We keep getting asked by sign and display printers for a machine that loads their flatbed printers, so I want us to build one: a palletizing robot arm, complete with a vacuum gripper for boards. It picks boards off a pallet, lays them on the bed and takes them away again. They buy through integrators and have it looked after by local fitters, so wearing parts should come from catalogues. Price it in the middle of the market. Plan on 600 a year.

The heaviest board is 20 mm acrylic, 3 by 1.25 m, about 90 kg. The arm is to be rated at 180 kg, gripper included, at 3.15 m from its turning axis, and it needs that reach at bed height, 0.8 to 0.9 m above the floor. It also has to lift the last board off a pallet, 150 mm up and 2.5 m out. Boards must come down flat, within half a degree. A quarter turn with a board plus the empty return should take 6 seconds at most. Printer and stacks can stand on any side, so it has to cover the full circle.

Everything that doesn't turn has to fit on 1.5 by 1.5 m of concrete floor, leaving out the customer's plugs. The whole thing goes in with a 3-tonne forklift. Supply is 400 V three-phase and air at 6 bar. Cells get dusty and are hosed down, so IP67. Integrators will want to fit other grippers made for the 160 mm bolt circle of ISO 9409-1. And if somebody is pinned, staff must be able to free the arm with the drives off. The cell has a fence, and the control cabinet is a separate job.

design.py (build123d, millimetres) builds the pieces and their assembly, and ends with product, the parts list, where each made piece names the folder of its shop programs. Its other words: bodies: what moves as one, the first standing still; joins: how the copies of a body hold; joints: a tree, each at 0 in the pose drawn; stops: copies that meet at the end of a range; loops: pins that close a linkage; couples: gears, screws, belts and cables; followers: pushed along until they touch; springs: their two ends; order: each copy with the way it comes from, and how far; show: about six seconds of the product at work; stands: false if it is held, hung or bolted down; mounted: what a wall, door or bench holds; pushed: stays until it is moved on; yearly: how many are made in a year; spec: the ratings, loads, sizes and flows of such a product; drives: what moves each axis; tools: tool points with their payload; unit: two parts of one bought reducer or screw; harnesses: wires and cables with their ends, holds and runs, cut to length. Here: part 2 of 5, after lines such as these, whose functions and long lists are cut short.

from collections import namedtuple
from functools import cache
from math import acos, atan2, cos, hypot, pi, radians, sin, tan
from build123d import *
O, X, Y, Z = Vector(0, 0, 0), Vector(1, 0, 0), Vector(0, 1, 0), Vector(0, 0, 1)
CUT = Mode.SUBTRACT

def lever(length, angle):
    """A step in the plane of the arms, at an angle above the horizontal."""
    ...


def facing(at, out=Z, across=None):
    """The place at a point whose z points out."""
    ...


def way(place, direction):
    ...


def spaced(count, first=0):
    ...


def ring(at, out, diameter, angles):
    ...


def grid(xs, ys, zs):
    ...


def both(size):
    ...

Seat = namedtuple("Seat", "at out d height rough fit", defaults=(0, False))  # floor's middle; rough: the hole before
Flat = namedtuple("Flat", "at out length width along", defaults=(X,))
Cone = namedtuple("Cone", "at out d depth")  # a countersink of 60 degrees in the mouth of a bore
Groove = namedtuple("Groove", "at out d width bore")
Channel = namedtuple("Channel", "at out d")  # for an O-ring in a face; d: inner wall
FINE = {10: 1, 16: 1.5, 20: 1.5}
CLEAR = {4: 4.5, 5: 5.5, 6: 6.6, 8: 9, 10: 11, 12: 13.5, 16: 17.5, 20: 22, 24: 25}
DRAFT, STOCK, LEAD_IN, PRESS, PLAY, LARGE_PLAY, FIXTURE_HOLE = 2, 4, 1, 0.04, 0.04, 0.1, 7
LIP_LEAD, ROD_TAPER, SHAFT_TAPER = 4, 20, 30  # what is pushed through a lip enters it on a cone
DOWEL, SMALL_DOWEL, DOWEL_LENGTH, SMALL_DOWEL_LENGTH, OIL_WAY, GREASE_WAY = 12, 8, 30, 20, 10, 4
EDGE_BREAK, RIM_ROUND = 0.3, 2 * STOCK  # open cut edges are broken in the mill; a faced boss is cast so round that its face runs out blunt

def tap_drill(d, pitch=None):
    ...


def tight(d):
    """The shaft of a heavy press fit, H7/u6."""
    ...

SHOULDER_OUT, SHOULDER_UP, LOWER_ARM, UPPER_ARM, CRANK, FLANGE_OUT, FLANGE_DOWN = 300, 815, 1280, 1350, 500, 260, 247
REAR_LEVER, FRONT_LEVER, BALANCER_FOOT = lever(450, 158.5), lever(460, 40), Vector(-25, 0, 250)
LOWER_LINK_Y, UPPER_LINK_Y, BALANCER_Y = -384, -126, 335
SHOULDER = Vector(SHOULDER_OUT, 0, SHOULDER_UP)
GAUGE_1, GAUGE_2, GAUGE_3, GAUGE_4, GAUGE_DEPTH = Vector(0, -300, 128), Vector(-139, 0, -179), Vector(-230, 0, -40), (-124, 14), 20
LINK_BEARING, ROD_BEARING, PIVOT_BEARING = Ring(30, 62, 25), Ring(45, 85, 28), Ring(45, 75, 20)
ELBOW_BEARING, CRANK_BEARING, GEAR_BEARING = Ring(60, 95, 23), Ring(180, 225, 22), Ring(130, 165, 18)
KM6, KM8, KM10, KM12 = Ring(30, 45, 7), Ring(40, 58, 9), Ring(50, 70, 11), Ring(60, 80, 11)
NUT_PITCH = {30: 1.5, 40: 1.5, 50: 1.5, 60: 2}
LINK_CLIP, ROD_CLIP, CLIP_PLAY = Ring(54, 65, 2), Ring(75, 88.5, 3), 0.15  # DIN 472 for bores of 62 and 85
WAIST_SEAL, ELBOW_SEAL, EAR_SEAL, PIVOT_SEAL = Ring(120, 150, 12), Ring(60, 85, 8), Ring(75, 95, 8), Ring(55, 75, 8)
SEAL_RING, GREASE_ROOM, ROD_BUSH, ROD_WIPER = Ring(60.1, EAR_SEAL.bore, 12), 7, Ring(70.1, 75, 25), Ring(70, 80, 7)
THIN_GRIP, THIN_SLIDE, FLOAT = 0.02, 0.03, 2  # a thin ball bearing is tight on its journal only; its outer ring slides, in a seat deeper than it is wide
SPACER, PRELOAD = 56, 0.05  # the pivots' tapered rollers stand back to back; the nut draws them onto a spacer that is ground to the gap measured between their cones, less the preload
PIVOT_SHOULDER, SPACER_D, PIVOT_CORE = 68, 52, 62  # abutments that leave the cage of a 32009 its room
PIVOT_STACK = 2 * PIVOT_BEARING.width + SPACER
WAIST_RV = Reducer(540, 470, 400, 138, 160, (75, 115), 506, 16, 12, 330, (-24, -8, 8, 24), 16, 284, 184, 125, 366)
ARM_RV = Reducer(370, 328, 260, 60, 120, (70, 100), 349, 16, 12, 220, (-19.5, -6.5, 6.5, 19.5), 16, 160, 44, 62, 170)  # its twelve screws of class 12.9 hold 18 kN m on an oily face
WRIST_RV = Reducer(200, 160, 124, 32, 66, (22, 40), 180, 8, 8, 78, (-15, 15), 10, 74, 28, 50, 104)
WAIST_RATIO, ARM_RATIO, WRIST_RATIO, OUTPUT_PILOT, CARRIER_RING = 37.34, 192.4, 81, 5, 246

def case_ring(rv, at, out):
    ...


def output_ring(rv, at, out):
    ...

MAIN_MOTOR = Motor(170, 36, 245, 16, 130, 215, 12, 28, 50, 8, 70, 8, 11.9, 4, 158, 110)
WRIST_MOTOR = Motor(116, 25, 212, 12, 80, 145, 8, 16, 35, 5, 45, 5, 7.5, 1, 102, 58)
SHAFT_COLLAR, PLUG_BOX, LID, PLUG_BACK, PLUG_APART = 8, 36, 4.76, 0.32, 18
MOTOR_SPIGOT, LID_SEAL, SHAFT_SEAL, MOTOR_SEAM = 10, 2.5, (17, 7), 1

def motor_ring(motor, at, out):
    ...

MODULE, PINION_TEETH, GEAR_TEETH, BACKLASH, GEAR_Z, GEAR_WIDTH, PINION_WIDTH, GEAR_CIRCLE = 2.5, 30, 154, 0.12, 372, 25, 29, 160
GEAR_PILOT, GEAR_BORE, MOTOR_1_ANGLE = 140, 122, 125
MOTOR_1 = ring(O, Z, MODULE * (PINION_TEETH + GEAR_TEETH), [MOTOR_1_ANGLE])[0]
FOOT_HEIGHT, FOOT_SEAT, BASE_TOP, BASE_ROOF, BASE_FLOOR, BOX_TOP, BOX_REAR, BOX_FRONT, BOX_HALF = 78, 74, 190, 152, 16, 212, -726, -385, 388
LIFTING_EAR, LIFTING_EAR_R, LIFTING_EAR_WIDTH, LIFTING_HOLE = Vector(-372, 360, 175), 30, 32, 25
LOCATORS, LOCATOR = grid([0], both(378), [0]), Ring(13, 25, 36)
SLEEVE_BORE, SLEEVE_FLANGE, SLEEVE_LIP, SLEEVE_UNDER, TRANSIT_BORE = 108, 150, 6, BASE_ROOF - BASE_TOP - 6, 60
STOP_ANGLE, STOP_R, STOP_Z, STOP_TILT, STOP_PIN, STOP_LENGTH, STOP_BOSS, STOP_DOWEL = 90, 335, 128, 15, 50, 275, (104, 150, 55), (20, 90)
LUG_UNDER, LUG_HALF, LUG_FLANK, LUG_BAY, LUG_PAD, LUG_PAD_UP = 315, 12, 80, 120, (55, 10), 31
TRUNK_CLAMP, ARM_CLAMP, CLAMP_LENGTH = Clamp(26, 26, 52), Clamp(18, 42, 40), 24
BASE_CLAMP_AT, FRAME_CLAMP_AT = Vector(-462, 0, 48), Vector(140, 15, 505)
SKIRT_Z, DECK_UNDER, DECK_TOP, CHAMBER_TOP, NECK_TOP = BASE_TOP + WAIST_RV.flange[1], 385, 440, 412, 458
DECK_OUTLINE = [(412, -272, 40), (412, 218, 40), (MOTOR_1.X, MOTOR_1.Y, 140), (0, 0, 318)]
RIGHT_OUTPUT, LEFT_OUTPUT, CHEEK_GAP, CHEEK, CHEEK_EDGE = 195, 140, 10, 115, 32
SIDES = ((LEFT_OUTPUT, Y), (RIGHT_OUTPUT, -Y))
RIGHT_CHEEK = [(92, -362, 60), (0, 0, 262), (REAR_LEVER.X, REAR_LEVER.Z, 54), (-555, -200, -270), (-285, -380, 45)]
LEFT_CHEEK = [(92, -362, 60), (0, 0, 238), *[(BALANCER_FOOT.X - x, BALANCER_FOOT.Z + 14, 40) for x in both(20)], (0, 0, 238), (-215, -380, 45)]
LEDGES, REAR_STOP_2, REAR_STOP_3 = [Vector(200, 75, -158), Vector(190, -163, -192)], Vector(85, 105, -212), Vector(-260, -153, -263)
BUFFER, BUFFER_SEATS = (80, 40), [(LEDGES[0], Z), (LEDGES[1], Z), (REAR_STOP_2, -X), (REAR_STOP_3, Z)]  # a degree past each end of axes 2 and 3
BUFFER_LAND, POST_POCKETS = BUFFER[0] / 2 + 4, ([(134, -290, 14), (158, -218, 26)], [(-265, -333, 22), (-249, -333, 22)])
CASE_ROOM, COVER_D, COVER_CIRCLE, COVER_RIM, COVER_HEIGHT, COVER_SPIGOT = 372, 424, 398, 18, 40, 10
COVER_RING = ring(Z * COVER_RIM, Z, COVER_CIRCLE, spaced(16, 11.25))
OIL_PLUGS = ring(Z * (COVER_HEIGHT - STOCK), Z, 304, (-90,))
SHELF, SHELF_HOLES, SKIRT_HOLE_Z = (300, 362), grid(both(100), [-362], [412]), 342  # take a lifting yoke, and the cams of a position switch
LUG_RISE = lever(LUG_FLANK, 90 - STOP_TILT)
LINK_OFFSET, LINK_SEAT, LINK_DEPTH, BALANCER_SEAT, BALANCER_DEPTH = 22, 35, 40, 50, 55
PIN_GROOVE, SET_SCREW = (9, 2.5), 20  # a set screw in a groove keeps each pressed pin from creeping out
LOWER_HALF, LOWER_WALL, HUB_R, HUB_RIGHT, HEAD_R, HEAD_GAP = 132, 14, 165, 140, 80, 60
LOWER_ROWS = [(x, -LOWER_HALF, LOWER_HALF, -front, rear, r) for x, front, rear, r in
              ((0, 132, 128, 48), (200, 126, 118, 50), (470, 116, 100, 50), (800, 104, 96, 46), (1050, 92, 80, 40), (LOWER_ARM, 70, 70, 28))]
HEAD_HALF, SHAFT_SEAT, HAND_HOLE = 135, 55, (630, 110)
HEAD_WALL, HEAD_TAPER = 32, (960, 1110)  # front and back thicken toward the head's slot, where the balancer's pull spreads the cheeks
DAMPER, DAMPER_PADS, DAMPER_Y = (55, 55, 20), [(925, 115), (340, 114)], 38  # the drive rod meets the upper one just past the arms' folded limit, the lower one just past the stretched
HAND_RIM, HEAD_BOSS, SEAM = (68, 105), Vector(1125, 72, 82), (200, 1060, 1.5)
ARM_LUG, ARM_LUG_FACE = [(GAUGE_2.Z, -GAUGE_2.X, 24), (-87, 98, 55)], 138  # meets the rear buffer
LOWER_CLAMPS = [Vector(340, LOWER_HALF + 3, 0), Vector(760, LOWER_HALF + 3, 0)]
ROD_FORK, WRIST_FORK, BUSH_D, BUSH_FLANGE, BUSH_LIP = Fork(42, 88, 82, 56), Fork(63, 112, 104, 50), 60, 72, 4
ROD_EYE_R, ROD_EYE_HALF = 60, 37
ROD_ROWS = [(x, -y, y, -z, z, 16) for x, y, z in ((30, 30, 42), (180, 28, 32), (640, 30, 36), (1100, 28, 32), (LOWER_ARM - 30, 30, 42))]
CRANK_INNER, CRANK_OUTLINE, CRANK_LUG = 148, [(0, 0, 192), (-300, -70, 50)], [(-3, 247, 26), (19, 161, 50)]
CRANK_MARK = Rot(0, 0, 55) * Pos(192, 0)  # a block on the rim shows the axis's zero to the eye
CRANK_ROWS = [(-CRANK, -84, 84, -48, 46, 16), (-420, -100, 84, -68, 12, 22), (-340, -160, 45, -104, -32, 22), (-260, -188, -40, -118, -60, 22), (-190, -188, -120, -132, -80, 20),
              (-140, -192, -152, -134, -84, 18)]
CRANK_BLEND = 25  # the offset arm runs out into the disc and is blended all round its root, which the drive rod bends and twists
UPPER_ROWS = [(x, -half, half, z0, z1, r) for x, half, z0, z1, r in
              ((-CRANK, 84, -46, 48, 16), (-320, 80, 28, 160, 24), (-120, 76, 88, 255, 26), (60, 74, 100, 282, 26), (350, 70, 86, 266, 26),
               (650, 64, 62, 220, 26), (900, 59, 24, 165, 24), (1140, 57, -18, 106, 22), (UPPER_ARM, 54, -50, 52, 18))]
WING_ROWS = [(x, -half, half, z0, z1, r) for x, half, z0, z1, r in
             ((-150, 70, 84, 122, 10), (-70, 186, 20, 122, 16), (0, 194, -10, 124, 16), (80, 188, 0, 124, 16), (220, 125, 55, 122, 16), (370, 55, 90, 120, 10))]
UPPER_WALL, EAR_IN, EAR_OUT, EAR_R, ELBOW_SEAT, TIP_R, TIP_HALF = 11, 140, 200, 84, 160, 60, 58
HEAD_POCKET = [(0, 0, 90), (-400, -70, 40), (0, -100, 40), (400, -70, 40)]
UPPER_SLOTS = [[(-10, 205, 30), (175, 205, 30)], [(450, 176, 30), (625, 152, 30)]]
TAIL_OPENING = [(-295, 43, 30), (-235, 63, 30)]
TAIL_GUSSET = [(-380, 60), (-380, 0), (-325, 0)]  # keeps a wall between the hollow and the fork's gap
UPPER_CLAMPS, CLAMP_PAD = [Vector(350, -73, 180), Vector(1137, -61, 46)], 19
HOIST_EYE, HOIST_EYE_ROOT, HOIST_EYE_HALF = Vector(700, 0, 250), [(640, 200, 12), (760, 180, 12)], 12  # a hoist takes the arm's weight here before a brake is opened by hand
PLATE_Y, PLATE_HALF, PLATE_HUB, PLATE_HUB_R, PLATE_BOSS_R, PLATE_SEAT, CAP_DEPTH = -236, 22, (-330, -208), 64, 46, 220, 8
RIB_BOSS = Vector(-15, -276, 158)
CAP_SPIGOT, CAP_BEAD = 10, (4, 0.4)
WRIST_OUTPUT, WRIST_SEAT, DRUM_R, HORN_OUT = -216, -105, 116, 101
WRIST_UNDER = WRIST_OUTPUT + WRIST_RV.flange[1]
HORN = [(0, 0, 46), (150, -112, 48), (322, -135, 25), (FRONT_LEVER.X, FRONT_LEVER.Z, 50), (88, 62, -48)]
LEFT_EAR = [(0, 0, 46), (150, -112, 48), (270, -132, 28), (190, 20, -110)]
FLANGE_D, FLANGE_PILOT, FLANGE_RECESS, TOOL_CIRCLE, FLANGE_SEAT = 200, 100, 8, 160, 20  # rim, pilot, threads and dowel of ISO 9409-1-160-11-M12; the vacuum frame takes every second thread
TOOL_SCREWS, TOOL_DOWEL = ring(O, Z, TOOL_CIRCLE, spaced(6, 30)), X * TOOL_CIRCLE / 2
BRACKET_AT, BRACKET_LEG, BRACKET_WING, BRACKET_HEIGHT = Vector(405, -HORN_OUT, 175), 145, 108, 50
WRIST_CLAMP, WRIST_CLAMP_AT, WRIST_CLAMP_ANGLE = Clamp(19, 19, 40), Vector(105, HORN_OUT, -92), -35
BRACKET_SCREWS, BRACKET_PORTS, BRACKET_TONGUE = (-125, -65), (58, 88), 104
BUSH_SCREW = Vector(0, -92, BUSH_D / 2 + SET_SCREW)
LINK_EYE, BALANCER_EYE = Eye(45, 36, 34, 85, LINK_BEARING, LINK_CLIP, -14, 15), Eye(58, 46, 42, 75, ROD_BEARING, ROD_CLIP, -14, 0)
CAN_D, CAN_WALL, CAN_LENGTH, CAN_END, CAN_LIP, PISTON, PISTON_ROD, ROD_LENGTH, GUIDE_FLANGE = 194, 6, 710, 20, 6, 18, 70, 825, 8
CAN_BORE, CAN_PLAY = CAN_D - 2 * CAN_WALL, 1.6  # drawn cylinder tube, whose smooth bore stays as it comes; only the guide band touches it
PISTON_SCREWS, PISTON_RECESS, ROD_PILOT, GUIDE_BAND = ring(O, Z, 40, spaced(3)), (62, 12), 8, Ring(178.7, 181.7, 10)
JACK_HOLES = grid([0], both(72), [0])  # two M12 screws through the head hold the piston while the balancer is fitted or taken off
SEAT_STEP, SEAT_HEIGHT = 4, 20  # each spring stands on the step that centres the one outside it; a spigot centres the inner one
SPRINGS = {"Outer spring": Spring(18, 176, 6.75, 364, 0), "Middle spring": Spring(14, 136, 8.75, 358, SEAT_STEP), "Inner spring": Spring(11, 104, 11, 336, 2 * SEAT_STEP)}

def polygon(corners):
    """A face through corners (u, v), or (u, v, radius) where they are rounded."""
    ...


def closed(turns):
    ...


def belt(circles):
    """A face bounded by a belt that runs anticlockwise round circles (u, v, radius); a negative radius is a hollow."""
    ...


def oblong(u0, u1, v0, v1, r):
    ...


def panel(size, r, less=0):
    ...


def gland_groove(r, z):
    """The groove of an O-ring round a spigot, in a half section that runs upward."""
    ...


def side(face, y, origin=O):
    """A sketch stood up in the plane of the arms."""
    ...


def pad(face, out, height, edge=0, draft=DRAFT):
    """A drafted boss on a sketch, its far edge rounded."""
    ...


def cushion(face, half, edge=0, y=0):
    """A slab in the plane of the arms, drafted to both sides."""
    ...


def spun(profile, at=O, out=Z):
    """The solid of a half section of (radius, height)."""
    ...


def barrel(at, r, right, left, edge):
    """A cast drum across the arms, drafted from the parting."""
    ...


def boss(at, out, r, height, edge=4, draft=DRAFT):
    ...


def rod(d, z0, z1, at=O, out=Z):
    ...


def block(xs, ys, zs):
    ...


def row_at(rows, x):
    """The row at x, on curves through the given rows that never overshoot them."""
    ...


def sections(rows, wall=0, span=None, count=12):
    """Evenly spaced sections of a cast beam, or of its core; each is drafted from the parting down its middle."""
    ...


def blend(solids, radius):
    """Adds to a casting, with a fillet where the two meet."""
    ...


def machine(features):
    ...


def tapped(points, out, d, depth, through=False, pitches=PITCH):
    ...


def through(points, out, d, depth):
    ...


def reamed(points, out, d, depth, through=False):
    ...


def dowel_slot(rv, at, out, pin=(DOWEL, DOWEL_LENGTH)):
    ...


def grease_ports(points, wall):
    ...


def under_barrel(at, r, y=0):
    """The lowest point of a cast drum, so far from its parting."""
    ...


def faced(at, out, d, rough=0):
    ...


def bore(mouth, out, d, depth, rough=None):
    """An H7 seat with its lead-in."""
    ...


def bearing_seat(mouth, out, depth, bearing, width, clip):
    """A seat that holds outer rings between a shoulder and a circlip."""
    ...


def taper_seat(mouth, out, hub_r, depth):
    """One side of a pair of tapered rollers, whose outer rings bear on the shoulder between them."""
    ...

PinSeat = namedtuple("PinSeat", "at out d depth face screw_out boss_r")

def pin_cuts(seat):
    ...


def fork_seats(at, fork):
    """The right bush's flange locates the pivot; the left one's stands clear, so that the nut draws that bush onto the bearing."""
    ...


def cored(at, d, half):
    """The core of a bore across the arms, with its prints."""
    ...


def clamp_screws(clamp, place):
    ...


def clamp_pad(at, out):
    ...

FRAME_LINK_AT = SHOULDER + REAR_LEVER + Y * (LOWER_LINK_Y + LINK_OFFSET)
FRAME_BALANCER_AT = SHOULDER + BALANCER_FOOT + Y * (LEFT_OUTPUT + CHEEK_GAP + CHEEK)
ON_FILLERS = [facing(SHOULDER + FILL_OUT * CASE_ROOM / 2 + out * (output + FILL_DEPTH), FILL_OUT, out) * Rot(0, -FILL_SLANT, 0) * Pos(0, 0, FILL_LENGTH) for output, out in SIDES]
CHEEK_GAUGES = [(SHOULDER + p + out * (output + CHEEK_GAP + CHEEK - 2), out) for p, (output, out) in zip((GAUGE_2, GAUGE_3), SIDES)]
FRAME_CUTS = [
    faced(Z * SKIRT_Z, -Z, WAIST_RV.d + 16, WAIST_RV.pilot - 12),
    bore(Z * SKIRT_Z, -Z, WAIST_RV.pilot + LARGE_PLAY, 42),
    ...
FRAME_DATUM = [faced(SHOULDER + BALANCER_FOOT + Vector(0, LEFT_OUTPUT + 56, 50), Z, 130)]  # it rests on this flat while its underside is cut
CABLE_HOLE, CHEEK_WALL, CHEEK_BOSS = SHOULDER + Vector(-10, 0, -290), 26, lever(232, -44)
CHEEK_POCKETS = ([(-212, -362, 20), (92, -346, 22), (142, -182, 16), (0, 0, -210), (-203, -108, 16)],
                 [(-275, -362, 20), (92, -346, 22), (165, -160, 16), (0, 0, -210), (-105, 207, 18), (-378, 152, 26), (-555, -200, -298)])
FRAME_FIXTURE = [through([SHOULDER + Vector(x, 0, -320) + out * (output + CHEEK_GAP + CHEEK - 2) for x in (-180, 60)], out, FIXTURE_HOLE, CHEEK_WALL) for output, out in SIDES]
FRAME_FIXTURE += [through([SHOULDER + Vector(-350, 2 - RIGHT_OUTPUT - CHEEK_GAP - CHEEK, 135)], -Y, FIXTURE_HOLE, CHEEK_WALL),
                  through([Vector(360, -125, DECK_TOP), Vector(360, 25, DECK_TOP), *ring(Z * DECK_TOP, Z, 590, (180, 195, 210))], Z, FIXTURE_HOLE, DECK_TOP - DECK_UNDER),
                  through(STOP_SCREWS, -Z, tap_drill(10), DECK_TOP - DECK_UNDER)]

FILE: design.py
@cache
def frame_casting():
    with BuildPart() as skin:
        extrude(Pos(0, 0, DECK_UNDER) * belt(DECK_OUTLINE), DECK_TOP - DECK_UNDER)
        fillet(skin.edges().group_by(Axis.Z)[-1], 14)
        for (output, out), outline in zip(SIDES, (LEFT_CHEEK, RIGHT_CHEEK)):
            inner = SHOULDER + out * (output + CHEEK_GAP)
            blend(pad(side(belt(outline), 0, inner), out, CHEEK - 2, CHEEK_EDGE), 20)
            add(boss(inner + out * (CHEEK - 30), out, COVER_D / 2 + 2, 30 + STOCK, RIM_ROUND))
        blend(boss(FRAME_LINK_AT + Y * 80, -Y, 34, 80 + STOCK, RIM_ROUND, 6), 12)
        add(boss(FRAME_BALANCER_AT - Y * 50, Y, 44, 50 + STOCK, RIM_ROUND, 6))
        deck = DECK_TOP - 5 - SHOULDER_UP
        for top, (output, out), front, rear in ((LEDGES[0], SIDES[0], 135, [(REAR_STOP_2.X, LEDGES[0].Z, 12), (REAR_STOP_2.X, deck)]),
                                                (LEDGES[1], SIDES[1], 135, [(LEDGES[1].X - BUFFER_LAND, LEDGES[1].Z, 4), (REAR_STOP_2.X, deck)]),
                                                (REAR_STOP_3, SIDES[1], -195, [(REAR_STOP_3.X - BUFFER_LAND, REAR_STOP_3.Z, 4), (-315, deck)])):  # posts of the buffers
            root = out * (output + 30)
            extrude(side(polygon([(front, deck), (top.X + BUFFER_LAND + 2, top.Z, 4), *rear]), root.Y, SHOULDER), abs(root.Y - top.Y) + BUFFER[0] / 2, -out)
        for sides, height in (((-30, -14, 250, 274), 30), ((-294, -262, -235, -205), 100)):  # pads for the zero marks
            add(pad(side(oblong(*sides, 6), -RIGHT_OUTPUT - CHEEK_GAP, SHOULDER), -Y, height))
        add(boss(SHOULDER + CHEEK_BOSS - Y * (RIGHT_OUTPUT + CHEEK_GAP + CHEEK - 24), -Y, 10, 30, 3))
        add(spun([(0, SKIRT_Z - STOCK), (WAIST_RV.d / 2 + 4, SKIRT_Z - STOCK, RIM_ROUND), (WAIST_RV.d / 2 + 4, DECK_UNDER + 5), (0, DECK_UNDER + 5)]))
        with Locations(ring(O, Z, WAIST_RV.d + 22, spaced(WAIST_RV.screws, STOP_ANGLE + 180)[1:])):
            add(spun([(0, SKIRT_Z - 10), (19, SKIRT_Z - 10), (19, DECK_UNDER - 8, 14), (0, DECK_UNDER - 8)]), mode=CUT)
        add(boss(MOTOR_1 + Z * (DECK_UNDER + 5), -Z, 66, 48, 14))
        add(boss(MOTOR_1 + Z * (DECK_TOP - 5), Z, 124, 7 + STOCK, RIM_ROUND))
        add(boss(Z * (DECK_TOP - 5), Z, 92, NECK_TOP - DECK_TOP + 5 + STOCK, 3, 15))
        add(pad(Pos(FRAME_CLAMP_AT.X, FRAME_CLAMP_AT.Y, DECK_TOP - 5) * panel((40, 90), 12), Z, FRAME_CLAMP_AT.Z - DECK_TOP + 5, 3))
        flank = [(LUG_HALF, LUG_UNDER, 3), (LUG_HALF + LUG_RISE.X, LUG_UNDER + LUG_RISE.Z)]
        extrude(side(polygon([*flank, *[(-x, *rest) for x, *rest in flank[::-1]]]), -SHELF[1]), SHELF[1] - WAIST_RV.circle / 2, Y)  # lug of the waist's stop
        extrude(Pos(0, 0, DECK_UNDER) * oblong(*both(SHELF[0] / 2), -SHELF[1], -255, 6), DECK_TOP - DECK_UNDER - 1)
    with BuildPart() as core:
        r = WAIST_RV.pilot / 2 - STOCK
        add(spun([(0, SKIRT_Z - 30), (r, SKIRT_Z - 30), (r, 358, 10), (204, 376, 10), (204, CHAMBER_TOP + 2, 6), (108, CHAMBER_TOP + 2), (102, CHAMBER_TOP - STOCK),
                  (68, CHAMBER_TOP - STOCK), (68, NECK_TOP + 30), (0, NECK_TOP + 30)]))
        add(spun([(0, 354), (48, 354, 8), (48, NECK_TOP + 30), (0, NECK_TOP + 30)], MOTOR_1))
        add([rod(LUG_BAY, 354, CHAMBER_TOP, -Y * (r - 1 - LUG_BAY / 2)), boss(Vector(0, -210, 392), -Y, 16, LUG_BAY, 10, 1)])  # they thin the lug's root
        for (output, out), pocket, post in zip(SIDES, CHEEK_POCKETS, POST_POCKETS):
            ledge, small, large = ARM_RV.flange[0], ARM_RV.pilot / 2, CASE_ROOM / 2 - STOCK
            add(spun([(0, -10), (206, -10), (204, ledge - 38, 12), (small + 2, ledge - 38), (small + 2, ledge - 30), (small - STOCK, ledge - 18), (small - STOCK, ledge + STOCK), (large, ledge + STOCK),
                      (large - 2, CHEEK + 50), (0, CHEEK + 50)], SHOULDER + out * output, out))
            add(pad(side(belt(pocket), 0, SHOULDER + out * output), out, CHEEK_GAP + CHEEK - 2 - CHEEK_WALL, 10))
            add(pad(side(belt(post), 0, SHOULDER), out, output - CHEEK_GAP, 6, 1))
            add(boss(CABLE_HOLE + out * (output + 60), out, 24, 100, 2))
        add([rod(d, 0, CHEEK - 4, at, -out) for (at, out), d in zip(CHEEK_GAUGES, (44, 58))], mode=CUT)
        add(pad(side(belt([(-45, -12, 24), (45, -12, 24), (0, 0, 32)]), LEFT_OUTPUT, SHOULDER + BALANCER_FOOT), Y, 56, 10))
        add([on * pad(panel((46, 56), 16), Z, 60, 0, 0) for on in ON_FILLERS])
    return skin.part, core.part


def make_frame():
    skin, core = frame_casting()
    with BuildPart() as frame:
        add(skin)
        add(core, mode=CUT)
        machine(FRAME_FIXTURE + FRAME_DATUM + FRAME_CUTS)
    return frame.part


HEAD = X * LOWER_ARM
ON_DAMPER_PADS = [Pos(x, 0, z) * Rot(-DRAFT * hand, 0, 0) * Pos(0, DAMPER_Y * hand, 0) for hand in both(1) for x, z in DAMPER_PADS]
LOWER_CUTS = [
    faced(Y * (LEFT_OUTPUT + OUTPUT_PILOT), Y, 2 * HUB_R + 4, 110),
    bore(Y * (LEFT_OUTPUT + OUTPUT_PILOT), Y, ARM_RV.carrier + LARGE_PLAY, OUTPUT_PILOT, 110),
    tapped(output_ring(ARM_RV, Y * LEFT_OUTPUT, Y), Y, 16, 33), dowel_slot(ARM_RV, Y * LEFT_OUTPUT, Y), Channel(Y * LEFT_OUTPUT, Y, CARRIER_RING),
    reamed([Vector(ARM_LUG[0][0], ARM_LUG_FACE, ARM_LUG[0][1])], Y, DOWEL, GAUGE_DEPTH),
    *[tapped([on.position], way(on, Z), 8, 12) for on in ON_DAMPER_PADS], tapped(grid([HEAD_BOSS.X], both(HEAD_BOSS.Y), [HEAD_BOSS.Z]), Z, 8, 10),
    faced(-Y * HUB_RIGHT, -Y, 2 * HUB_R + 4, 200),
    bore(-Y * HUB_RIGHT, -Y, CRANK_BEARING.d + THIN_SLIDE, 2 * CRANK_BEARING.width + FLOAT, 200),
    *[cut for out in (Y, -Y) for cut in (faced(HEAD + out * HEAD_HALF, out, 2 * HEAD_R, 36), bore(HEAD + out * HEAD_HALF, out, SHAFT_SEAT, HEAD_HALF - HEAD_GAP + 3, 36),
                                         Cone(HEAD + out * HEAD_HALF, out, SHAFT_SEAT, LIP_LEAD), Groove(HEAD + out * (HEAD_GAP - 3), out, KM10.d + 4, 3, SHAFT_SEAT))]]
LOWER_FIXTURE = [through([p for at in LOWER_CLAMPS for p in clamp_screws(ARM_CLAMP, facing(at, Y))], Y, CLEAR[6], CLAMP_PAD),
                 through([Vector(at.X, -LOWER_HALF, ARM_CLAMP.pitch / 2) for at in LOWER_CLAMPS], -Y, CLEAR[6], LOWER_WALL)]


@cache
def lower_arm_casting():
    more = HEAD_WALL - LOWER_WALL
    neck, *head = [row_at(LOWER_ROWS, x) for x in (*HEAD_TAPER, LOWER_ARM)]
    core_rows = [*LOWER_ROWS[:-2], neck, *[(x, y0, y1, z0 + more, z1 - more, r) for x, y0, y1, z0, z1, r in head]]
    with BuildPart() as skin:
        loft(sections(LOWER_ROWS))
        blend(barrel(O, HUB_R, HUB_RIGHT + STOCK, LEFT_OUTPUT + OUTPUT_PILOT + STOCK, 8), 12)
        add(boss(Y * (LEFT_OUTPUT + 12), -Y, 60, 34, 8, 15), mode=CUT)
        add(barrel(HEAD, HEAD_R, HEAD_HALF + STOCK, HEAD_HALF + STOCK, 6))
        add([clamp_pad(at, Y) for at in LOWER_CLAMPS])
        add([cushion(oblong(x - 34, x + 34, 60, z, 6), 70, 2) for x, z in DAMPER_PADS])
        add(cushion(oblong(HEAD_BOSS.X - 17, HEAD_BOSS.X + 17, 50, HEAD_BOSS.Z + 2.5, 6), HEAD_BOSS.Y + 14, 2))
        add(boss(X * HAND_HOLE[0] + Z * 80, Z, HAND_RIM[0], 40) & cushion(oblong(0, LOWER_ARM, 60, HAND_RIM[1], 6), HAND_RIM[0] + 10))
        front = [(x, row_at(LOWER_ROWS, x)[3] - SEAM[2]) for x in range(SEAM[0], SEAM[1] + 1, 172)]
        add(cushion(polygon([*front, *[(x, z + LOWER_WALL / 2) for x, z in front[::-1]]]), SEAM[2]))  # parting seam
        add(pad(side(belt(ARM_LUG), 80), Y, ARM_LUG_FACE - 80, 5))
    with BuildPart() as core:
        loft(sections(core_rows, LOWER_WALL, (135, LOWER_ARM - 95), 15))
        add([clamp_pad(at, Y) for at in LOWER_CLAMPS], mode=CUT)
        add(cushion(polygon([(-200, -200, 70), (50, -200, 70), (50, -85, 20), (190, -85, 60), (190, 200, 70), (-275, 230, 70)]), 86, 45))  # mouth for the harness
        add(cushion(oblong(LOWER_ARM - 190, LOWER_ARM + 115, -130, 130, 50), HEAD_GAP - 2, 35))
        add(boss(-Y * 60, -Y, 102, 115, 3))
        add(spun([(0, 60), (HAND_HOLE[1] / 2, 60), (HAND_HOLE[1] / 2, 135), (0, 140)], X * HAND_HOLE[0]))
        add(cored(HEAD, SHAFT_SEAT - 6, HEAD_HALF + STOCK))
    return skin.part, core.part


def make_lower_arm():
    skin, core = lower_arm_casting()
    with BuildPart() as arm:
        add(skin)
        add(core, mode=CUT)
        machine(LOWER_CUTS + LOWER_FIXTURE)
    return arm.part


JOURNAL_END, JOURNAL_HOLLOW, JOURNAL_SHOULDER = HUB_RIGHT - 2 * CRANK_BEARING.width, 136, 194
Spigot = namedtuple("Spigot", "at out d height rough")  # milled from outside
CRANK_SPIGOTS = [Spigot(-Y * HUB_RIGHT, Y, CRANK_BEARING.bore + THIN_GRIP, 2 * CRANK_BEARING.width, JOURNAL_SHOULDER + 2)]
CRANK_PARTING = (RIGHT_OUTPUT + 3 + CRANK_INNER) / 2
CRANK_CUTS = [
    faced(-Y * (RIGHT_OUTPUT + OUTPUT_PILOT), -Y, 310, 110),
    bore(-Y * (RIGHT_OUTPUT + OUTPUT_PILOT), -Y, ARM_RV.carrier + LARGE_PLAY, OUTPUT_PILOT, 110),
    tapped(output_ring(ARM_RV, -Y * RIGHT_OUTPUT, -Y), -Y, 16, 33), dowel_slot(ARM_RV, -Y * RIGHT_OUTPUT, -Y), Channel(-Y * RIGHT_OUTPUT, -Y, CARRIER_RING),
    reamed([GAUGE_3 + Y * (CRANK_INNER - 2 * CRANK_PARTING)], -Y, DOWEL, GAUGE_DEPTH),
    faced(-Y * JOURNAL_END, Y, JOURNAL_SHOULDER + 4, JOURNAL_HOLLOW - 10),
    *fork_seats(-X * CRANK, ROD_FORK)]
CRANK_FIXTURE = [through(ring(-Y * CRANK_INNER, Y, 336, (0, 90, 200)), Y, FIXTURE_HOLE, 2 * (CRANK_PARTING - CRANK_INNER))]


@cache
def crank_casting():
    with BuildPart() as skin:
        add(cushion(belt(CRANK_OUTLINE), CRANK_PARTING - CRANK_INNER, 10, -CRANK_PARTING))
        add(cushion(belt(CRANK_LUG), 22, 6, -CRANK_PARTING))  # meets the buffer
        add(cushion(CRANK_MARK * panel((24, 36), 4), 18, 2, -CRANK_PARTING))
        add(boss(-Y * CRANK_PARTING, -Y, 150, RIGHT_OUTPUT + OUTPUT_PILOT + STOCK - CRANK_PARTING, 2))
        add(boss(-Y * CRANK_PARTING, Y, JOURNAL_SHOULDER / 2 - 2, CRANK_PARTING - JOURNAL_END + STOCK, 2))
        add(boss(-Y * (JOURNAL_END - 10), -Y, JOURNAL_HOLLOW / 2 - 4, 62, 12, 4), mode=CUT)
        add(boss(-Y * (RIGHT_OUTPUT + 12), Y, 60, 28, 8, 15), mode=CUT)
        blend(loft(sections(CRANK_ROWS, count=8), mode=Mode.PRIVATE), CRANK_BLEND)
        add(barrel(-X * CRANK, ROD_FORK.r, ROD_FORK.half, ROD_FORK.half, 8))
    with BuildPart() as core:
        add(fork_gap(1))
        add(cored(-X * CRANK, BUSH_D - 6, ROD_FORK.half))
    return skin.part, core.part


def fork_gap(up):
    """Room for the drive rod's eye, and for its shank, which swings above the crank and below the tail."""
    circles = [(-CRANK, 0, ROD_EYE_R + 16), (-CRANK + 190, 50 * up, 40), (-CRANK - 50, 70 * up, 40)]
    return cushion(belt(circles[::up]), ROD_FORK.gap, 6)


def make_crank():
    skin, core = crank_casting()
    with BuildPart() as crank:
        add(skin)
        add(core, mode=CUT)
        machine(CRANK_CUTS + CRANK_FIXTURE)
        for at, out, d, height, rough in CRANK_SPIGOTS:
            add(spun([(d / 2, 0), (rough / 2, 0), (rough / 2, height + 1), (d / 2 - LEAD_IN - 1, height + 1), (d / 2, height - LEAD_IN)], at, out), mode=CUT)
    return crank.part

ROD_CUTS = [cut for at in (O, HEAD) for cut in (faced(at + Y * ROD_EYE_HALF, Y, 2 * ROD_EYE_R + 2, ROD_CLIP.bore - 6),
                                                *bearing_seat(at + Y * ROD_EYE_HALF, Y, ROD_EYE_HALF + ROD_BEARING.width / 2, ROD_BEARING, ROD_BEARING.width, ROD_CLIP))]
ROD_WEB = 12
ROD_FIXTURE = [through(grid((200, LOWER_ARM - 200), [ROD_WEB], [0]), Y, FIXTURE_HOLE, 2 * ROD_WEB)]


@cache
def drive_rod_casting():
    with BuildPart() as skin:
        loft(sections(ROD_ROWS))
        blend([barrel(at, ROD_EYE_R, ROD_EYE_HALF, ROD_EYE_HALF + STOCK, 6) for at in (O, HEAD)], 6)
        add([pad(side(belt([(170, 0, 16), (LOWER_ARM - 170, 0, 16)]), 36 * s), Y * -s, 36 - ROD_WEB, 5, 12) for s in both(1)], mode=CUT)
    with BuildPart() as core:
        add([cored(at, ROD_CLIP.bore + 2, ROD_EYE_HALF) for at in (O, HEAD)])
    return skin.part, core.part


def make_drive_rod():
    skin, core = drive_rod_casting()
    with BuildPart() as drive_rod:
        add(skin)
        add(core, mode=CUT)
        machine(ROD_CUTS + ROD_FIXTURE)
    return drive_rod.part


TIP = X * UPPER_ARM
UPPER_NIPPLES = [*[under_barrel(O, EAR_R + 6, y) for y in both(ELBOW_SEAT - GREASE_ROOM / 2)], under_barrel(TIP, TIP_R)]
UPPER_CUTS = [
    *[cut for out in (Y, -Y) for cut in (faced(out * EAR_OUT, out, 2 * EAR_R + 4, 60), bore(out * EAR_OUT, out, ELBOW_BEARING.d - PRESS, EAR_OUT - ELBOW_SEAT, 60),
                                         bore(out * ELBOW_SEAT, out, ELBOW_SEAL.d, ELBOW_SEAL.width + GREASE_ROOM, 60))],
    *fork_seats(-X * CRANK, ROD_FORK),
    *[cut for out in (Y, -Y) for cut in taper_seat(TIP + out * TIP_HALF, out, TIP_R, TIP_HALF - SPACER / 2)],
    *grease_ports(UPPER_NIPPLES[:2], EAR_R + 1 - ELBOW_SEAL.d / 2), *grease_ports(UPPER_NIPPLES[2:], TIP_R - PIVOT_SHOULDER / 2),
    through([HOIST_EYE + Y * HOIST_EYE_HALF], Y, LIFTING_HOLE, 2 * HOIST_EYE_HALF)]
UPPER_FIXTURE = [through([p for at in UPPER_CLAMPS for p in clamp_screws(ARM_CLAMP, facing((at.X, -at.Y * out.Y, at.Z), out))], out, CLEAR[6], CLAMP_PAD) for out in (Y, -Y)]


@cache
def upper_arm_casting():
    pads = [clamp_pad(Vector(at.X, -at.Y * out.Y, at.Z), out) for at in UPPER_CLAMPS for out in (Y, -Y)]
    with BuildPart() as skin:
        loft(sections(UPPER_ROWS, count=16))
        loft(sections(WING_ROWS))
        add(barrel(O, EAR_R + 6, EAR_OUT + STOCK, EAR_OUT + STOCK, 8))
        add(barrel(-X * CRANK, ROD_FORK.r, ROD_FORK.half, ROD_FORK.half, 8))
        add(barrel(TIP, TIP_R, TIP_HALF + STOCK, TIP_HALF + STOCK, RIM_ROUND))
        add(cushion(belt([*HOIST_EYE_ROOT, (HOIST_EYE.X, HOIST_EYE.Z, LIFTING_EAR_R)]), HOIST_EYE_HALF, 3))
        add(pads)
    with BuildPart() as core:
        loft(sections(UPPER_ROWS, UPPER_WALL, (-370, UPPER_ARM - 62), 15))
        add([*pads, cushion(polygon(TAIL_GUSSET), ROD_FORK.half)], mode=CUT)
        add(cushion(belt(HEAD_POCKET), EAR_IN, 6))
        add([cushion(belt(slot), 105) for slot in UPPER_SLOTS])
        add(cushion(belt(TAIL_OPENING), 42, 20))
        add(cushion(oblong(-90, 270, -20, 150, 40), 42, 25))  # the harness comes in
        add(cushion(oblong(1195, 1295, 20, 140, 32), 32, 22))  # and leaves
        add([cored(O, ELBOW_SEAL.d - 4, EAR_OUT + STOCK), cored(-X * CRANK, BUSH_D - 6, ROD_FORK.half), cored(TIP, PIVOT_CORE, TIP_HALF)])
        add(fork_gap(-1))
    return skin.part, core.part


def make_upper_arm():
    skin, core = upper_arm_casting()
    with BuildPart() as arm:
        add(skin)
        add(core, mode=CUT)
        machine(UPPER_CUTS + UPPER_FIXTURE)
    return arm.part


PLATE_REAR, PLATE_FRONT = REAR_LEVER + Y * (LOWER_LINK_Y + LINK_OFFSET), FRONT_LEVER + Y * (UPPER_LINK_Y - LINK_OFFSET)
PLATE_WEB = (PLATE_Y - 14, PLATE_Y + 2)
PLATE_PINS = [PinSeat(at, out, LINK_SEAT, LINK_DEPTH, 90, -Z, 44) for at, out in ((PLATE_REAR, -Y), (PLATE_FRONT, Y))]
PLATE_MIDDLE = -PLATE_SEAT - PIVOT_STACK / 2
PLATE_NIPPLE = under_barrel(Y * PLATE_Y, PLATE_HUB_R + 3, PLATE_MIDDLE - PLATE_Y)
PLATE_CUTS = [
    *[cut for y, out in zip(PLATE_HUB, (-Y, Y)) for cut in taper_seat(Y * y, out, PLATE_HUB_R, abs(y - PLATE_MIDDLE) - SPACER / 2)],
    *grease_ports([PLATE_NIPPLE], PLATE_HUB_R + 4 - PIVOT_SHOULDER / 2),
    Groove(Y * (PLATE_HUB[0] + CAP_SPIGOT), -Y, PIVOT_BEARING.d + 1.2, CAP_BEAD[0] + CLIP_PLAY, PIVOT_BEARING.d),
    *pin_cuts(PLATE_PINS[0]), *pin_cuts(PLATE_PINS[1]), tapped([RIB_BOSS], -Y, 8, 16)]
PLATE_FIXTURE = [through([Vector(-200, PLATE_WEB[0], 140), Vector(160, PLATE_WEB[0], 200)], -Y, FIXTURE_HOLE, PLATE_WEB[1] - PLATE_WEB[0])]


@cache
def elbow_plate_casting():
    middle = Y * PLATE_Y
    with BuildPart() as skin:
        add(cushion(belt([(0, 0, 58), (FRONT_LEVER.X, FRONT_LEVER.Z, 36), (REAR_LEVER.X, REAR_LEVER.Z, 36)]), PLATE_HALF, 9, PLATE_Y))
        web = belt([(0, 10, 34), (285, 272, 14), (-335, 165, 14)])
        add(pad(side(web, PLATE_Y - 26), Y, PLATE_WEB[0] - PLATE_Y + 26, 5, 15), mode=CUT)
        add(pad(side(web, PLATE_Y + 26), -Y, PLATE_Y + 26 - PLATE_WEB[1], 5, 8), mode=CUT)
        add(cushion(belt([(0, 30, 11), (-25, 244, 11)]), PLATE_HALF - 1, 6, PLATE_Y))
        add(boss(Vector(RIB_BOSS.X, PLATE_Y, RIB_BOSS.Z), -Y, 15, PLATE_Y - RIB_BOSS.Y))
        add(barrel(middle, PLATE_HUB_R + 3, PLATE_Y - PLATE_HUB[0] + STOCK, PLATE_HUB[1] - PLATE_Y + STOCK, RIM_ROUND))
        blend(barrel(middle + REAR_LEVER, PLATE_BOSS_R, PLATE_Y - PLATE_REAR.Y + STOCK, 26, 6), 12)
        blend(barrel(middle + FRONT_LEVER, PLATE_BOSS_R, 26, PLATE_FRONT.Y - PLATE_Y + STOCK, 6), 12)
    with BuildPart() as core:
        add([barrel(middle, PIVOT_CORE / 2, 125, 58, 3), barrel(middle + FRONT_LEVER, 27, 60, 32, 8), barrel(middle + REAR_LEVER, 29, 70, 70, 8)])
    return skin.part, core.part


def make_elbow_plate():
    skin, core = elbow_plate_casting()
    with BuildPart() as plate:
        add(skin)
        add(core, mode=CUT)
        machine(PLATE_CUTS + PLATE_FIXTURE)
    return plate.part


DRUM, HORN_TOP = X * FLANGE_OUT, FRONT_LEVER + Y * (UPPER_LINK_Y + LINK_OFFSET)
WRIST_WEB, WRIST_FILLER = (-152, -130), DRUM + Vector(DRUM_R, 0, -144)
HORN_PIN = PinSeat(HORN_TOP, -Y, LINK_SEAT, LINK_DEPTH, 96, X, 50)
WRIST_CUTS = [
    faced(DRUM + Z * WRIST_UNDER, -Z, 2 * DRUM_R + 4, WRIST_RV.pilot - 12),
    bore(DRUM + Z * WRIST_UNDER, -Z, WRIST_RV.pilot, 26),
    bore(DRUM + Z * (WRIST_SEAT - 28), -Z, WRIST_MOTOR.pilot, 29 + STOCK),
    tapped(case_ring(WRIST_RV, DRUM + Z * WRIST_UNDER, Z), -Z, 8, 20),
    tapped([WRIST_FILLER], X, 10, 14, pitches=FINE), through([WRIST_FILLER], X, 6, 44), reamed([DRUM + Vector(DRUM_R, 0, GAUGE_4[0])], X, SMALL_DOWEL, 12),
    Flat(DRUM + Z * WRIST_SEAT, Z, 124, 121), bore(DRUM + Z * WRIST_SEAT, Z, WRIST_MOTOR.pilot, MOTOR_SPIGOT + 1),
    tapped(motor_ring(WRIST_MOTOR, DRUM + Z * WRIST_SEAT, Z), Z, 8, 16),
    *fork_seats(O, WRIST_FORK), tapped([BUSH_SCREW + Z], Z, 8, SET_SCREW + 3, True),
    tapped(clamp_screws(WRIST_CLAMP, facing(WRIST_CLAMP_AT, Y, lever(1, WRIST_CLAMP_ANGLE))), Y, 6, 14),
    *pin_cuts(HORN_PIN)]
WRIST_FIXTURE = [through([BRACKET_AT + X * x for x in BRACKET_SCREWS], -Y, tap_drill(8), HORN_OUT - WRIST_FORK.gap),
                 through(grid([132], both(40), [WRIST_WEB[1]]), Z, FIXTURE_HOLE, WRIST_WEB[1] - WRIST_WEB[0]),
                 *[through([Vector(68, 0, -52) + out * HORN_OUT], out, FIXTURE_HOLE, HORN_OUT - WRIST_FORK.gap) for out in (Y, -Y)]]
WRIST_CUTS += [tapped(WRIST_FIXTURE[0].points, -Y, 8, 20)]


@cache
def wrist_housing_casting():
    with BuildPart() as skin:
        add(spun([(0, WRIST_UNDER - STOCK), (DRUM_R - 10, WRIST_UNDER - STOCK), (DRUM_R, WRIST_UNDER + 22, 30), (DRUM_R, WRIST_SEAT - 3, 10), (0, WRIST_SEAT - 3)], DRUM))
        for outline, out in ((HORN, -Y), (LEFT_EAR, Y)):
            add(pad(side(belt(outline), 0, out * WRIST_FORK.gap), out, HORN_OUT - WRIST_FORK.gap, 14))
            add(boss(out * WRIST_FORK.gap, out, WRIST_FORK.r, WRIST_FORK.half - WRIST_FORK.gap, 7))
        add(pad(side(belt([(170, -30, 16), (308, -50, 16), (300, 118, 22)]), -HORN_OUT - 1), Y, 5, 3, 40), mode=CUT)
        add(boss(HORN_TOP + Y * 30, -Y, 44, 30 + STOCK, 3))
        add(block((118, 190), both(WRIST_FORK.gap + 5), WRIST_WEB))
        extrude(Pos(DRUM + Z * (WRIST_SEAT - 6)) * panel((120, 120), 4), 6 + STOCK)
    with BuildPart() as core:
        large, small = WRIST_RV.pilot / 2 - STOCK, WRIST_MOTOR.pilot / 2 - STOCK
        add(spun([(0, WRIST_UNDER - 20), (large, WRIST_UNDER - 20), (large, WRIST_SEAT - 28, 5), (small, WRIST_SEAT - 28), (small, WRIST_SEAT + 20), (0, WRIST_SEAT + 20)], DRUM))
        add(cored(O, BUSH_D - 6, WRIST_FORK.half))
    return skin.part, core.part


def make_wrist_housing():
    skin, core = wrist_housing_casting()
    with BuildPart() as housing:
        add(skin)
        add(core, mode=CUT)
        machine(WRIST_FIXTURE + WRIST_CUTS)
    return housing.part


# ---------------------------------------------------------------- turned pieces

def turned(profile, features=()):
    with BuildPart() as piece:
        revolve(Plane.XZ * polygon(profile), Axis.Z)
        machine(features)
    return piece.part


def thread_end(nut, shoulder, end):
    """Relief, thread and chamfer for a lock nut, from the shoulder outward."""
    r, pitch, out = nut.bore / 2, NUT_PITCH[nut.bore], 1 if end > shoulder else -1
    return [(r - pitch, shoulder), (r - pitch, shoulder + 2 * pitch * out), (r, shoulder + 2 * pitch * out), (r, end - pitch * out), (r - pitch, end)]


def journal(d, start, end):
    return [(d / 2, start), (d / 2, end - LEAD_IN), (d / 2 - LEAD_IN, end)]


def pressed_end(d, depth):
    r, root, (low, high) = tight(d) / 2, d / 2 - PIN_GROOVE[1], [(width - depth) / 2 for width in both(PIN_GROOVE[0])]
    return [(0, -depth), (d / 2 - LEAD_IN, -depth), (r, 2 * LEAD_IN - depth), (r, low), (root, low), (root, high), (r, high), (r, 0)]


def spring_seats(z):
    """Steps and spigot for a pack of springs that stands on a face at z."""
    *steps, (spigot, floor) = [(spring.d / 2 - spring.wire - 1, z + spring.step) for spring in SPRINGS.values()]
    return [*[(r, low + rise) for r, low in steps for rise in (0, SEAT_STEP)], *journal(2 * spigot, floor, z + SEAT_HEIGHT)]


def sleeve(bore_d, d, z0, z1, edge=0.5):
    return [(bore_d / 2, z0), (d / 2, z0), (d / 2, z1 - edge), (d / 2 - edge, z1), (bore_d / 2 + edge, z1), (bore_d / 2, z1 - edge)]


# Where each pin's bearing begins, and where its nut bears, from the face that it stands on
NUT_DRAW, LINK_COLLAR, WASHER_HUB, WASHER_DISC = 2, LINK_OFFSET + LINK_EYE.floor, 8, 3
LINK_NUT = LINK_COLLAR + LINK_BEARING.width + WASHER_HUB + WASHER_DISC
BALANCER_SEAT_Y = BALANCER_Y - ROD_BEARING.width / 2
BALANCER_COLLAR = BALANCER_SEAT_Y - FRAME_BALANCER_AT.Y
ELBOW_NUT = ELBOW_SEAT + ELBOW_BEARING.width + SEAL_RING.width


def nut_thread(nut, face):
    return nut, face - NUT_DRAW, face + nut.width + 2


def fork_thread(fork):
    return nut_thread(KM8, fork.seat + BUSH_LIP)


def elbow_threads(end):
    return [(KM10, HEAD_GAP + NUT_DRAW, HEAD_GAP - KM10.width - 2), nut_thread(KM12, ELBOW_NUT), nut_thread(KM8, end)]


def fork_pin(fork, play):
    half, thread = fork.seat + BUSH_LIP, fork_thread(fork)
    return [(0, -half - 7), (32, -half - 7), (34, -half - 5), (34, -half), *journal(ROD_BEARING.bore - play, -half, thread[1]), *thread_end(*thread), (0, thread[2])]


def bush_profile(length, end_d):
    """The bore is wide by what it closes when the bush is pressed in."""
    r, grip = (ROD_BEARING.bore + PRESS / 2) / 2, 38
    return [(r, -BUSH_LIP), (BUSH_FLANGE / 2, -BUSH_LIP), (BUSH_FLANGE / 2, 0), ((BUSH_D + PRESS) / 2, 0), ((BUSH_D + PRESS) / 2, grip), *journal(end_d, grip + 4, length), (r + LEAD_IN, length), (r, length - LEAD_IN)]


def elbow_shaft(start, end):
    """Its shoulder is a cone, which opens the seal's lip on the way in and then seats in the arm's head."""
    inner, middle, outer = elbow_threads(end)
    cone = [(r, HEAD_HALF - LIP_LEAD + (r - SHAFT_SEAT / 2) / tan(radians(SHAFT_TAPER))) for r in (tight(SHAFT_SEAT) / 2, ELBOW_BEARING.bore / 2 + PRESS / 4)]
    return [(0, inner[2]), *thread_end(*inner)[::-1], (SHAFT_SEAT / 2 - LEAD_IN, inner[1]), (cone[0][0], inner[1] + 2 * LEAD_IN), *cone,
            (cone[1][0], middle[1]), *thread_end(*middle), *journal(PIVOT_SEAL.bore, middle[2], start),
            *journal(PIVOT_BEARING.bore, start, outer[1]), *thread_end(*outer), (0, outer[2])]


LINK_THREAD, BALANCER_THREAD = nut_thread(KM6, LINK_NUT), nut_thread(KM8, BALANCER_COLLAR + ROD_BEARING.width)
PLATE_JOURNAL, BALANCER_JOURNAL = (PLATE_SEAT, PLATE_SEAT + PIVOT_STACK), (BALANCER_SEAT_Y, BALANCER_SEAT_Y + ROD_BEARING.width)
LINK_PIN = [*pressed_end(LINK_SEAT, LINK_DEPTH), (20.5, 0), (20.5, LINK_COLLAR), (KM6.bore / 2, LINK_COLLAR), (KM6.bore / 2, LINK_THREAD[1]), *thread_end(*LINK_THREAD), (0, LINK_THREAD[2])]
BALANCER_PIN = [*pressed_end(BALANCER_SEAT, BALANCER_DEPTH), (29, 0), (29, BALANCER_COLLAR), *journal(ROD_BEARING.bore, BALANCER_COLLAR, BALANCER_THREAD[1]),
                *thread_end(*BALANCER_THREAD), (0, BALANCER_THREAD[2])]
LINK_WASHER = [(15.1, 0), (36, 0), (36, WASHER_DISC), *journal(40, WASHER_DISC, WASHER_DISC + WASHER_HUB), (15.1, WASHER_DISC + WASHER_HUB)]
ROD_PIN, WRIST_PIN = fork_pin(ROD_FORK, PLAY), fork_pin(WRIST_FORK, PLAY / 2)
ROD_PIN_HOLES = [tapped([Z * ROD_PIN[0][1]], -Z, 12, 20)]  # for a puller
FORK_BUSH, WRIST_BUSH = bush_profile(ROD_FORK.seat - ROD_BEARING.width / 2, 56), bush_profile(WRIST_FORK.seat - PIVOT_STACK / 2, PIVOT_SEAL.bore)
INNER_SPACER, SEAL_SLEEVE = sleeve(PIVOT_BEARING.bore + 0.3, SPACER_D, PRELOAD / 2, SPACER - PRELOAD / 2), sleeve(*SEAL_RING[:2], 0, SEAL_RING.width, LEAD_IN)
LOCATING_SLEEVE = sleeve(LOCATOR.bore, LOCATOR.d - PLAY, *both(LOCATOR.width / 2), 2)
CAP_R = PIVOT_BEARING.d / 2 - PLAY
ELBOW_CAP = [(0, CAP_DEPTH - 3), (34, CAP_DEPTH - 3), (34, -CAP_SPIGOT), (CAP_R - LEAD_IN, -CAP_SPIGOT), (CAP_R + CAP_BEAD[1], 3 - CAP_SPIGOT), (CAP_R + CAP_BEAD[1], CAP_BEAD[0] - CAP_SPIGOT),
             (CAP_R, CAP_BEAD[0] - CAP_SPIGOT), (CAP_R, 0), (60, 0), (60, CAP_DEPTH - 3), (57, CAP_DEPTH), (0, CAP_DEPTH)]
SLEEVE_TOP, SLEEVE_COLLAR = NECK_TOP + 6 - BASE_TOP, (WAIST_RV.bore - 0.2, 14)
CABLE_SLEEVE = [(SLEEVE_BORE / 2 + 4, SLEEVE_UNDER), (WAIST_SEAL.bore / 2, SLEEVE_UNDER), (WAIST_SEAL.bore / 2, -SLEEVE_LIP),
                (SLEEVE_FLANGE / 2 + PRESS, -SLEEVE_LIP), (SLEEVE_FLANGE / 2 + PRESS, 0), (SLEEVE_COLLAR[0] / 2, 0),
                *gland_groove(SLEEVE_COLLAR[0] / 2, SLEEVE_COLLAR[1] / 2), *journal(SLEEVE_COLLAR[0], 0, SLEEVE_COLLAR[1])[1:], *journal(WAIST_SEAL.bore - 0.1, SLEEVE_COLLAR[1], SLEEVE_TOP),
                (SLEEVE_BORE / 2 + 3, SLEEVE_TOP), (SLEEVE_BORE / 2, SLEEVE_TOP - 3), (SLEEVE_BORE / 2, SLEEVE_UNDER + 8)]
GEAR_COVER = [(MAIN_MOTOR.pilot / 2, 13), (151, 13), (174, -COVER_SPIGOT), (CASE_ROOM / 2 - LEAD_IN, -COVER_SPIGOT), (CASE_ROOM / 2 - PLAY, LEAD_IN - COVER_SPIGOT),
              *gland_groove(CASE_ROOM / 2 - PLAY, -COVER_SPIGOT / 2), (CASE_ROOM / 2 - PLAY, 0),
              (COVER_D / 2, 0), (COVER_D / 2, COVER_RIM - 3), (COVER_D / 2 - 3, COVER_RIM), (188, COVER_RIM), (170, COVER_HEIGHT - STOCK), (132, COVER_HEIGHT - STOCK), (128, COVER_HEIGHT),
              (MAIN_MOTOR.pilot / 2 + LEAD_IN, COVER_HEIGHT), (MAIN_MOTOR.pilot / 2, COVER_HEIGHT - LEAD_IN)]
GEAR_COVER_HOLES = [through(COVER_RING, Z, CLEAR[10], COVER_RIM), tapped(motor_ring(MAIN_MOTOR, Z * COVER_HEIGHT, Z), Z, 12, 17), tapped(OIL_PLUGS, Z, 16, 34, True, FINE)]
FLANGE_HEIGHT = FLANGE_DOWN + WRIST_OUTPUT
TOOL_FLANGE = [(0, FLANGE_RECESS), (FLANGE_PILOT / 2, FLANGE_RECESS), (FLANGE_PILOT / 2, LEAD_IN), (FLANGE_PILOT / 2 + LEAD_IN, 0), (FLANGE_D / 2 - LEAD_IN, 0), (FLANGE_D / 2, LEAD_IN),
               (FLANGE_D / 2, FLANGE_HEIGHT - 4), (FLANGE_D / 2 - 8, FLANGE_HEIGHT + 4), (WRIST_RV.carrier / 2 + LEAD_IN, FLANGE_HEIGHT + 4), (WRIST_RV.carrier / 2, FLANGE_HEIGHT + 3),
               (WRIST_RV.carrier / 2, FLANGE_HEIGHT), (0, FLANGE_HEIGHT)]
FLANGE_SCREWS = output_ring(WRIST_RV, Z * FLANGE_SEAT, Z)  # their heads lie inside the pilot and under its floor
TOOL_FLANGE_HOLES = [*[Seat(p, -Z, 18, p.Z - FLANGE_RECESS) for p in FLANGE_SCREWS], through(FLANGE_SCREWS, -Z, CLEAR[10], FLANGE_HEIGHT - FLANGE_SEAT), tapped(ring(O, Z, TOOL_CIRCLE, spaced(12)[1:]), -Z, 12, 20),
                     through([Z * FLANGE_RECESS], -Z, CLEAR[12], FLANGE_HEIGHT - FLANGE_RECESS)]  # the wrist's oil is let off through the middle
TOOL_FLANGE_FITS = [reamed([TOOL_DOWEL], -Z, DOWEL, DOWEL_LENGTH / 2 + 1), reamed([Vector(FLANGE_D / 2, 0, GAUGE_4[1])], X, SMALL_DOWEL, 8)]  # the gauge hole ends short of the dowel's bore
TOOL_FLANGE_SLOT = dowel_slot(WRIST_RV, Z * FLANGE_HEIGHT, Z, (SMALL_DOWEL, SMALL_DOWEL_LENGTH))
GEAR_COLLAR = CHAMBER_TOP - GEAR_Z
GEAR_TIP, PINION_TIP = MODULE * (GEAR_TEETH / 2 + 1), MODULE * (PINION_TEETH / 2 + 1)
CENTRE_GEAR = [(GEAR_BORE / 2, -5), (GEAR_PILOT / 2 - LEAD_IN, -5), (GEAR_PILOT / 2 - PLAY / 2, -4), (GEAR_PILOT / 2 - PLAY / 2, 0), (GEAR_TIP, 0), (GEAR_TIP, GEAR_WIDTH), (70, GEAR_WIDTH), (70, GEAR_COLLAR),
               *journal(GEAR_BEARING.bore + THIN_GRIP, GEAR_COLLAR, GEAR_COLLAR + GEAR_BEARING.width - 1), (GEAR_BORE / 2, GEAR_COLLAR + GEAR_BEARING.width - 1)]
GEAR_SCREWS = ring(Z * GEAR_WIDTH, Z, GEAR_CIRCLE, spaced(6))
CENTRE_GEAR_HOLES = [through(GEAR_SCREWS, Z, CLEAR[8], GEAR_WIDTH)]
PINION_Z = (-MAIN_MOTOR.pinion, PINION_WIDTH - MAIN_MOTOR.pinion)
WAIST_PINION = [(MAIN_MOTOR.shaft / 2, PINION_Z[0]), (PINION_TIP, PINION_Z[0]), (PINION_TIP, PINION_Z[1]), *journal(50, PINION_Z[1], -SHAFT_COLLAR),
                (MAIN_MOTOR.shaft / 2 + LEAD_IN, -SHAFT_COLLAR), (MAIN_MOTOR.shaft / 2, -SHAFT_COLLAR - LEAD_IN)]
CAN_SPIGOT = journal(CAN_BORE - CAN_PLAY, CAN_LIP, CAN_END)
CAN_HEAD = [(0, 0), (CAN_D / 2 - 4, 0), (CAN_D / 2, 4), (CAN_D / 2, CAN_LIP), *CAN_SPIGOT, (0, CAN_END)]
CAN_BOTTOM = [(ROD_BUSH.d / 2, ROD_WIPER.width), (ROD_WIPER.d / 2, ROD_WIPER.width), (ROD_WIPER.d / 2, 0), *CAN_HEAD[1:-1], *spring_seats(CAN_END),
              (ROD_BUSH.d / 2 + LEAD_IN, CAN_END + SEAT_HEIGHT), (ROD_BUSH.d / 2, CAN_END + SEAT_HEIGHT - LEAD_IN)]
CAN_HEAD_HOLES = [tapped(JACK_HOLES, -Z, 12, CAN_END + 1, True)]
PISTON_R, PISTON_WEB = CAN_BORE / 2 - 0.5, (PISTON_RECESS[1] - PISTON, SEAT_HEIGHT - ROD_PILOT)
BAND_GROOVE = [(width - PISTON) / 2 for width in both(GUIDE_BAND.width + 0.2)]
PISTON_DISC = [(0, PISTON_WEB[0]), (PISTON_RECESS[0] / 2, PISTON_WEB[0]), (PISTON_RECESS[0] / 2, -PISTON), (PISTON_R, -PISTON), (PISTON_R, BAND_GROOVE[0]), *[(GUIDE_BAND.bore / 2, z) for z in BAND_GROOVE],
               *journal(2 * PISTON_R, BAND_GROOVE[1], 0), *spring_seats(0), *[((PISTON_ROD + LARGE_PLAY) / 2, z) for z in (SEAT_HEIGHT, PISTON_WEB[1])], (0, PISTON_WEB[1])]
PISTON_HOLES, PISTON_ROD_HOLES = [through([p + Z * PISTON_WEB[1] for p in PISTON_SCREWS], Z, CLEAR[12], PISTON_WEB[1] - PISTON_WEB[0])], [tapped(PISTON_SCREWS, -Z, 12, 25)]
ROD_NOSE = [(PISTON_ROD / 2 - LIP_LEAD * tan(radians(ROD_TAPER)), 0), (PISTON_ROD / 2, LIP_LEAD)]
STOP_PIN_HOLES = [through([(X + Z) * STOP_PIN / 2], X, STOP_DOWEL[0] + 0.5, STOP_PIN)]
GUIDE_HALF = [(88, GUIDE_FLANGE / 2), *spring_seats(GUIDE_FLANGE / 2)[:-1], (38, 50), (PISTON_ROD / 2 + 0.15, 50)]
SPRING_GUIDE = [(r, -z) for r, z in GUIDE_HALF[::-1]] + GUIDE_HALF


def make_link_pin():
    return turned(LINK_PIN)


def make_link_washer():
    return turned(LINK_WASHER)


def make_balancer_pin():
    return turned(BALANCER_PIN)


def make_rod_pin():
    return turned(ROD_PIN, ROD_PIN_HOLES)


def make_wrist_pin():
    return turned(WRIST_PIN)


def make_fork_bush():
    return turned(FORK_BUSH)


def make_wrist_bush():
    return turned(WRIST_BUSH)


def make_right_elbow_shaft():
    return turned(elbow_shaft(*PLATE_JOURNAL))


def make_left_elbow_shaft():
    return turned(elbow_shaft(*BALANCER_JOURNAL))


def make_inner_spacer():
    return turned(INNER_SPACER)


def make_seal_ring():
    return turned(SEAL_SLEEVE)


def make_locating_sleeve():
    return turned(LOCATING_SLEEVE)


def make_elbow_cap():
    return turned(ELBOW_CAP)


def make_cable_sleeve():
    return turned(CABLE_SLEEVE)


def make_gear_cover():
    return turned(GEAR_COVER, GEAR_COVER_HOLES)


def make_tool_flange():
    return turned(TOOL_FLANGE, [*TOOL_FLANGE_HOLES, *TOOL_FLANGE_FITS, TOOL_FLANGE_SLOT])


def make_can_head():
    return turned(CAN_HEAD, CAN_HEAD_HOLES)


def make_can_bottom():
    return turned(CAN_BOTTOM)


def make_piston():
    return turned(PISTON_DISC, PISTON_HOLES)


def make_spring_guide():
    return turned(SPRING_GUIDE)


def tooth_gaps(teeth):
    """The gaps of an involute gear of 20 degrees; a tooth stands on +x."""
    pitch, pressure = MODULE * teeth / 2, radians(20)
    base, root, tip = pitch * cos(pressure), pitch - 1.25 * MODULE, pitch + 1.1 * MODULE

    def flank(r, hand):
        roll = acos(min(base / r, 1))
        half = (pi * MODULE / 2 + BACKLASH) / (2 * pitch) + tan(roll) - roll - tan(pressure) + pressure
        return Vector(r * cos(half), hand * r * sin(half))

    gap = closed([[flank(r, -1) for r in (root, pitch, tip)], [flank(r, 1) for r in (tip, pitch, root)]])
    return [Rot(0, 0, a) * gap for a in spaced(teeth, 180 / teeth)]


def keyway(motor):
    """DIN 6885: how far the hub's keyway reaches from the axis."""
    return motor.shaft / 2 + {8: 3.3, 5: 2.3}[motor.key]


def make_centre_gear():
    with BuildPart() as gear:
        add(turned(CENTRE_GEAR, CENTRE_GEAR_HOLES))
        extrude(tooth_gaps(GEAR_TEETH), GEAR_WIDTH, Z, mode=CUT)
    return gear.part


def make_waist_pinion():
    with BuildPart() as pinion:
        add(turned(WAIST_PINION))
        extrude(tooth_gaps(PINION_TEETH), MAIN_MOTOR.pinion, -Z, mode=CUT)
        add(block((0, keyway(MAIN_MOTOR)), both(MAIN_MOTOR.key / 2), (-MAIN_MOTOR.pinion, 0)), mode=CUT)
    return pinion.part


# ---------------------------------------------------------------- rods and balancer

def eye_cuts(eye):
    top = Z * eye.width / 2
    return [faced(top, Z, 2 * eye.r + 2, eye.clip.bore - 4), *bearing_seat(top, Z, eye.width / 2 - eye.floor, eye.bearing, eye.bearing.width, eye.clip)]
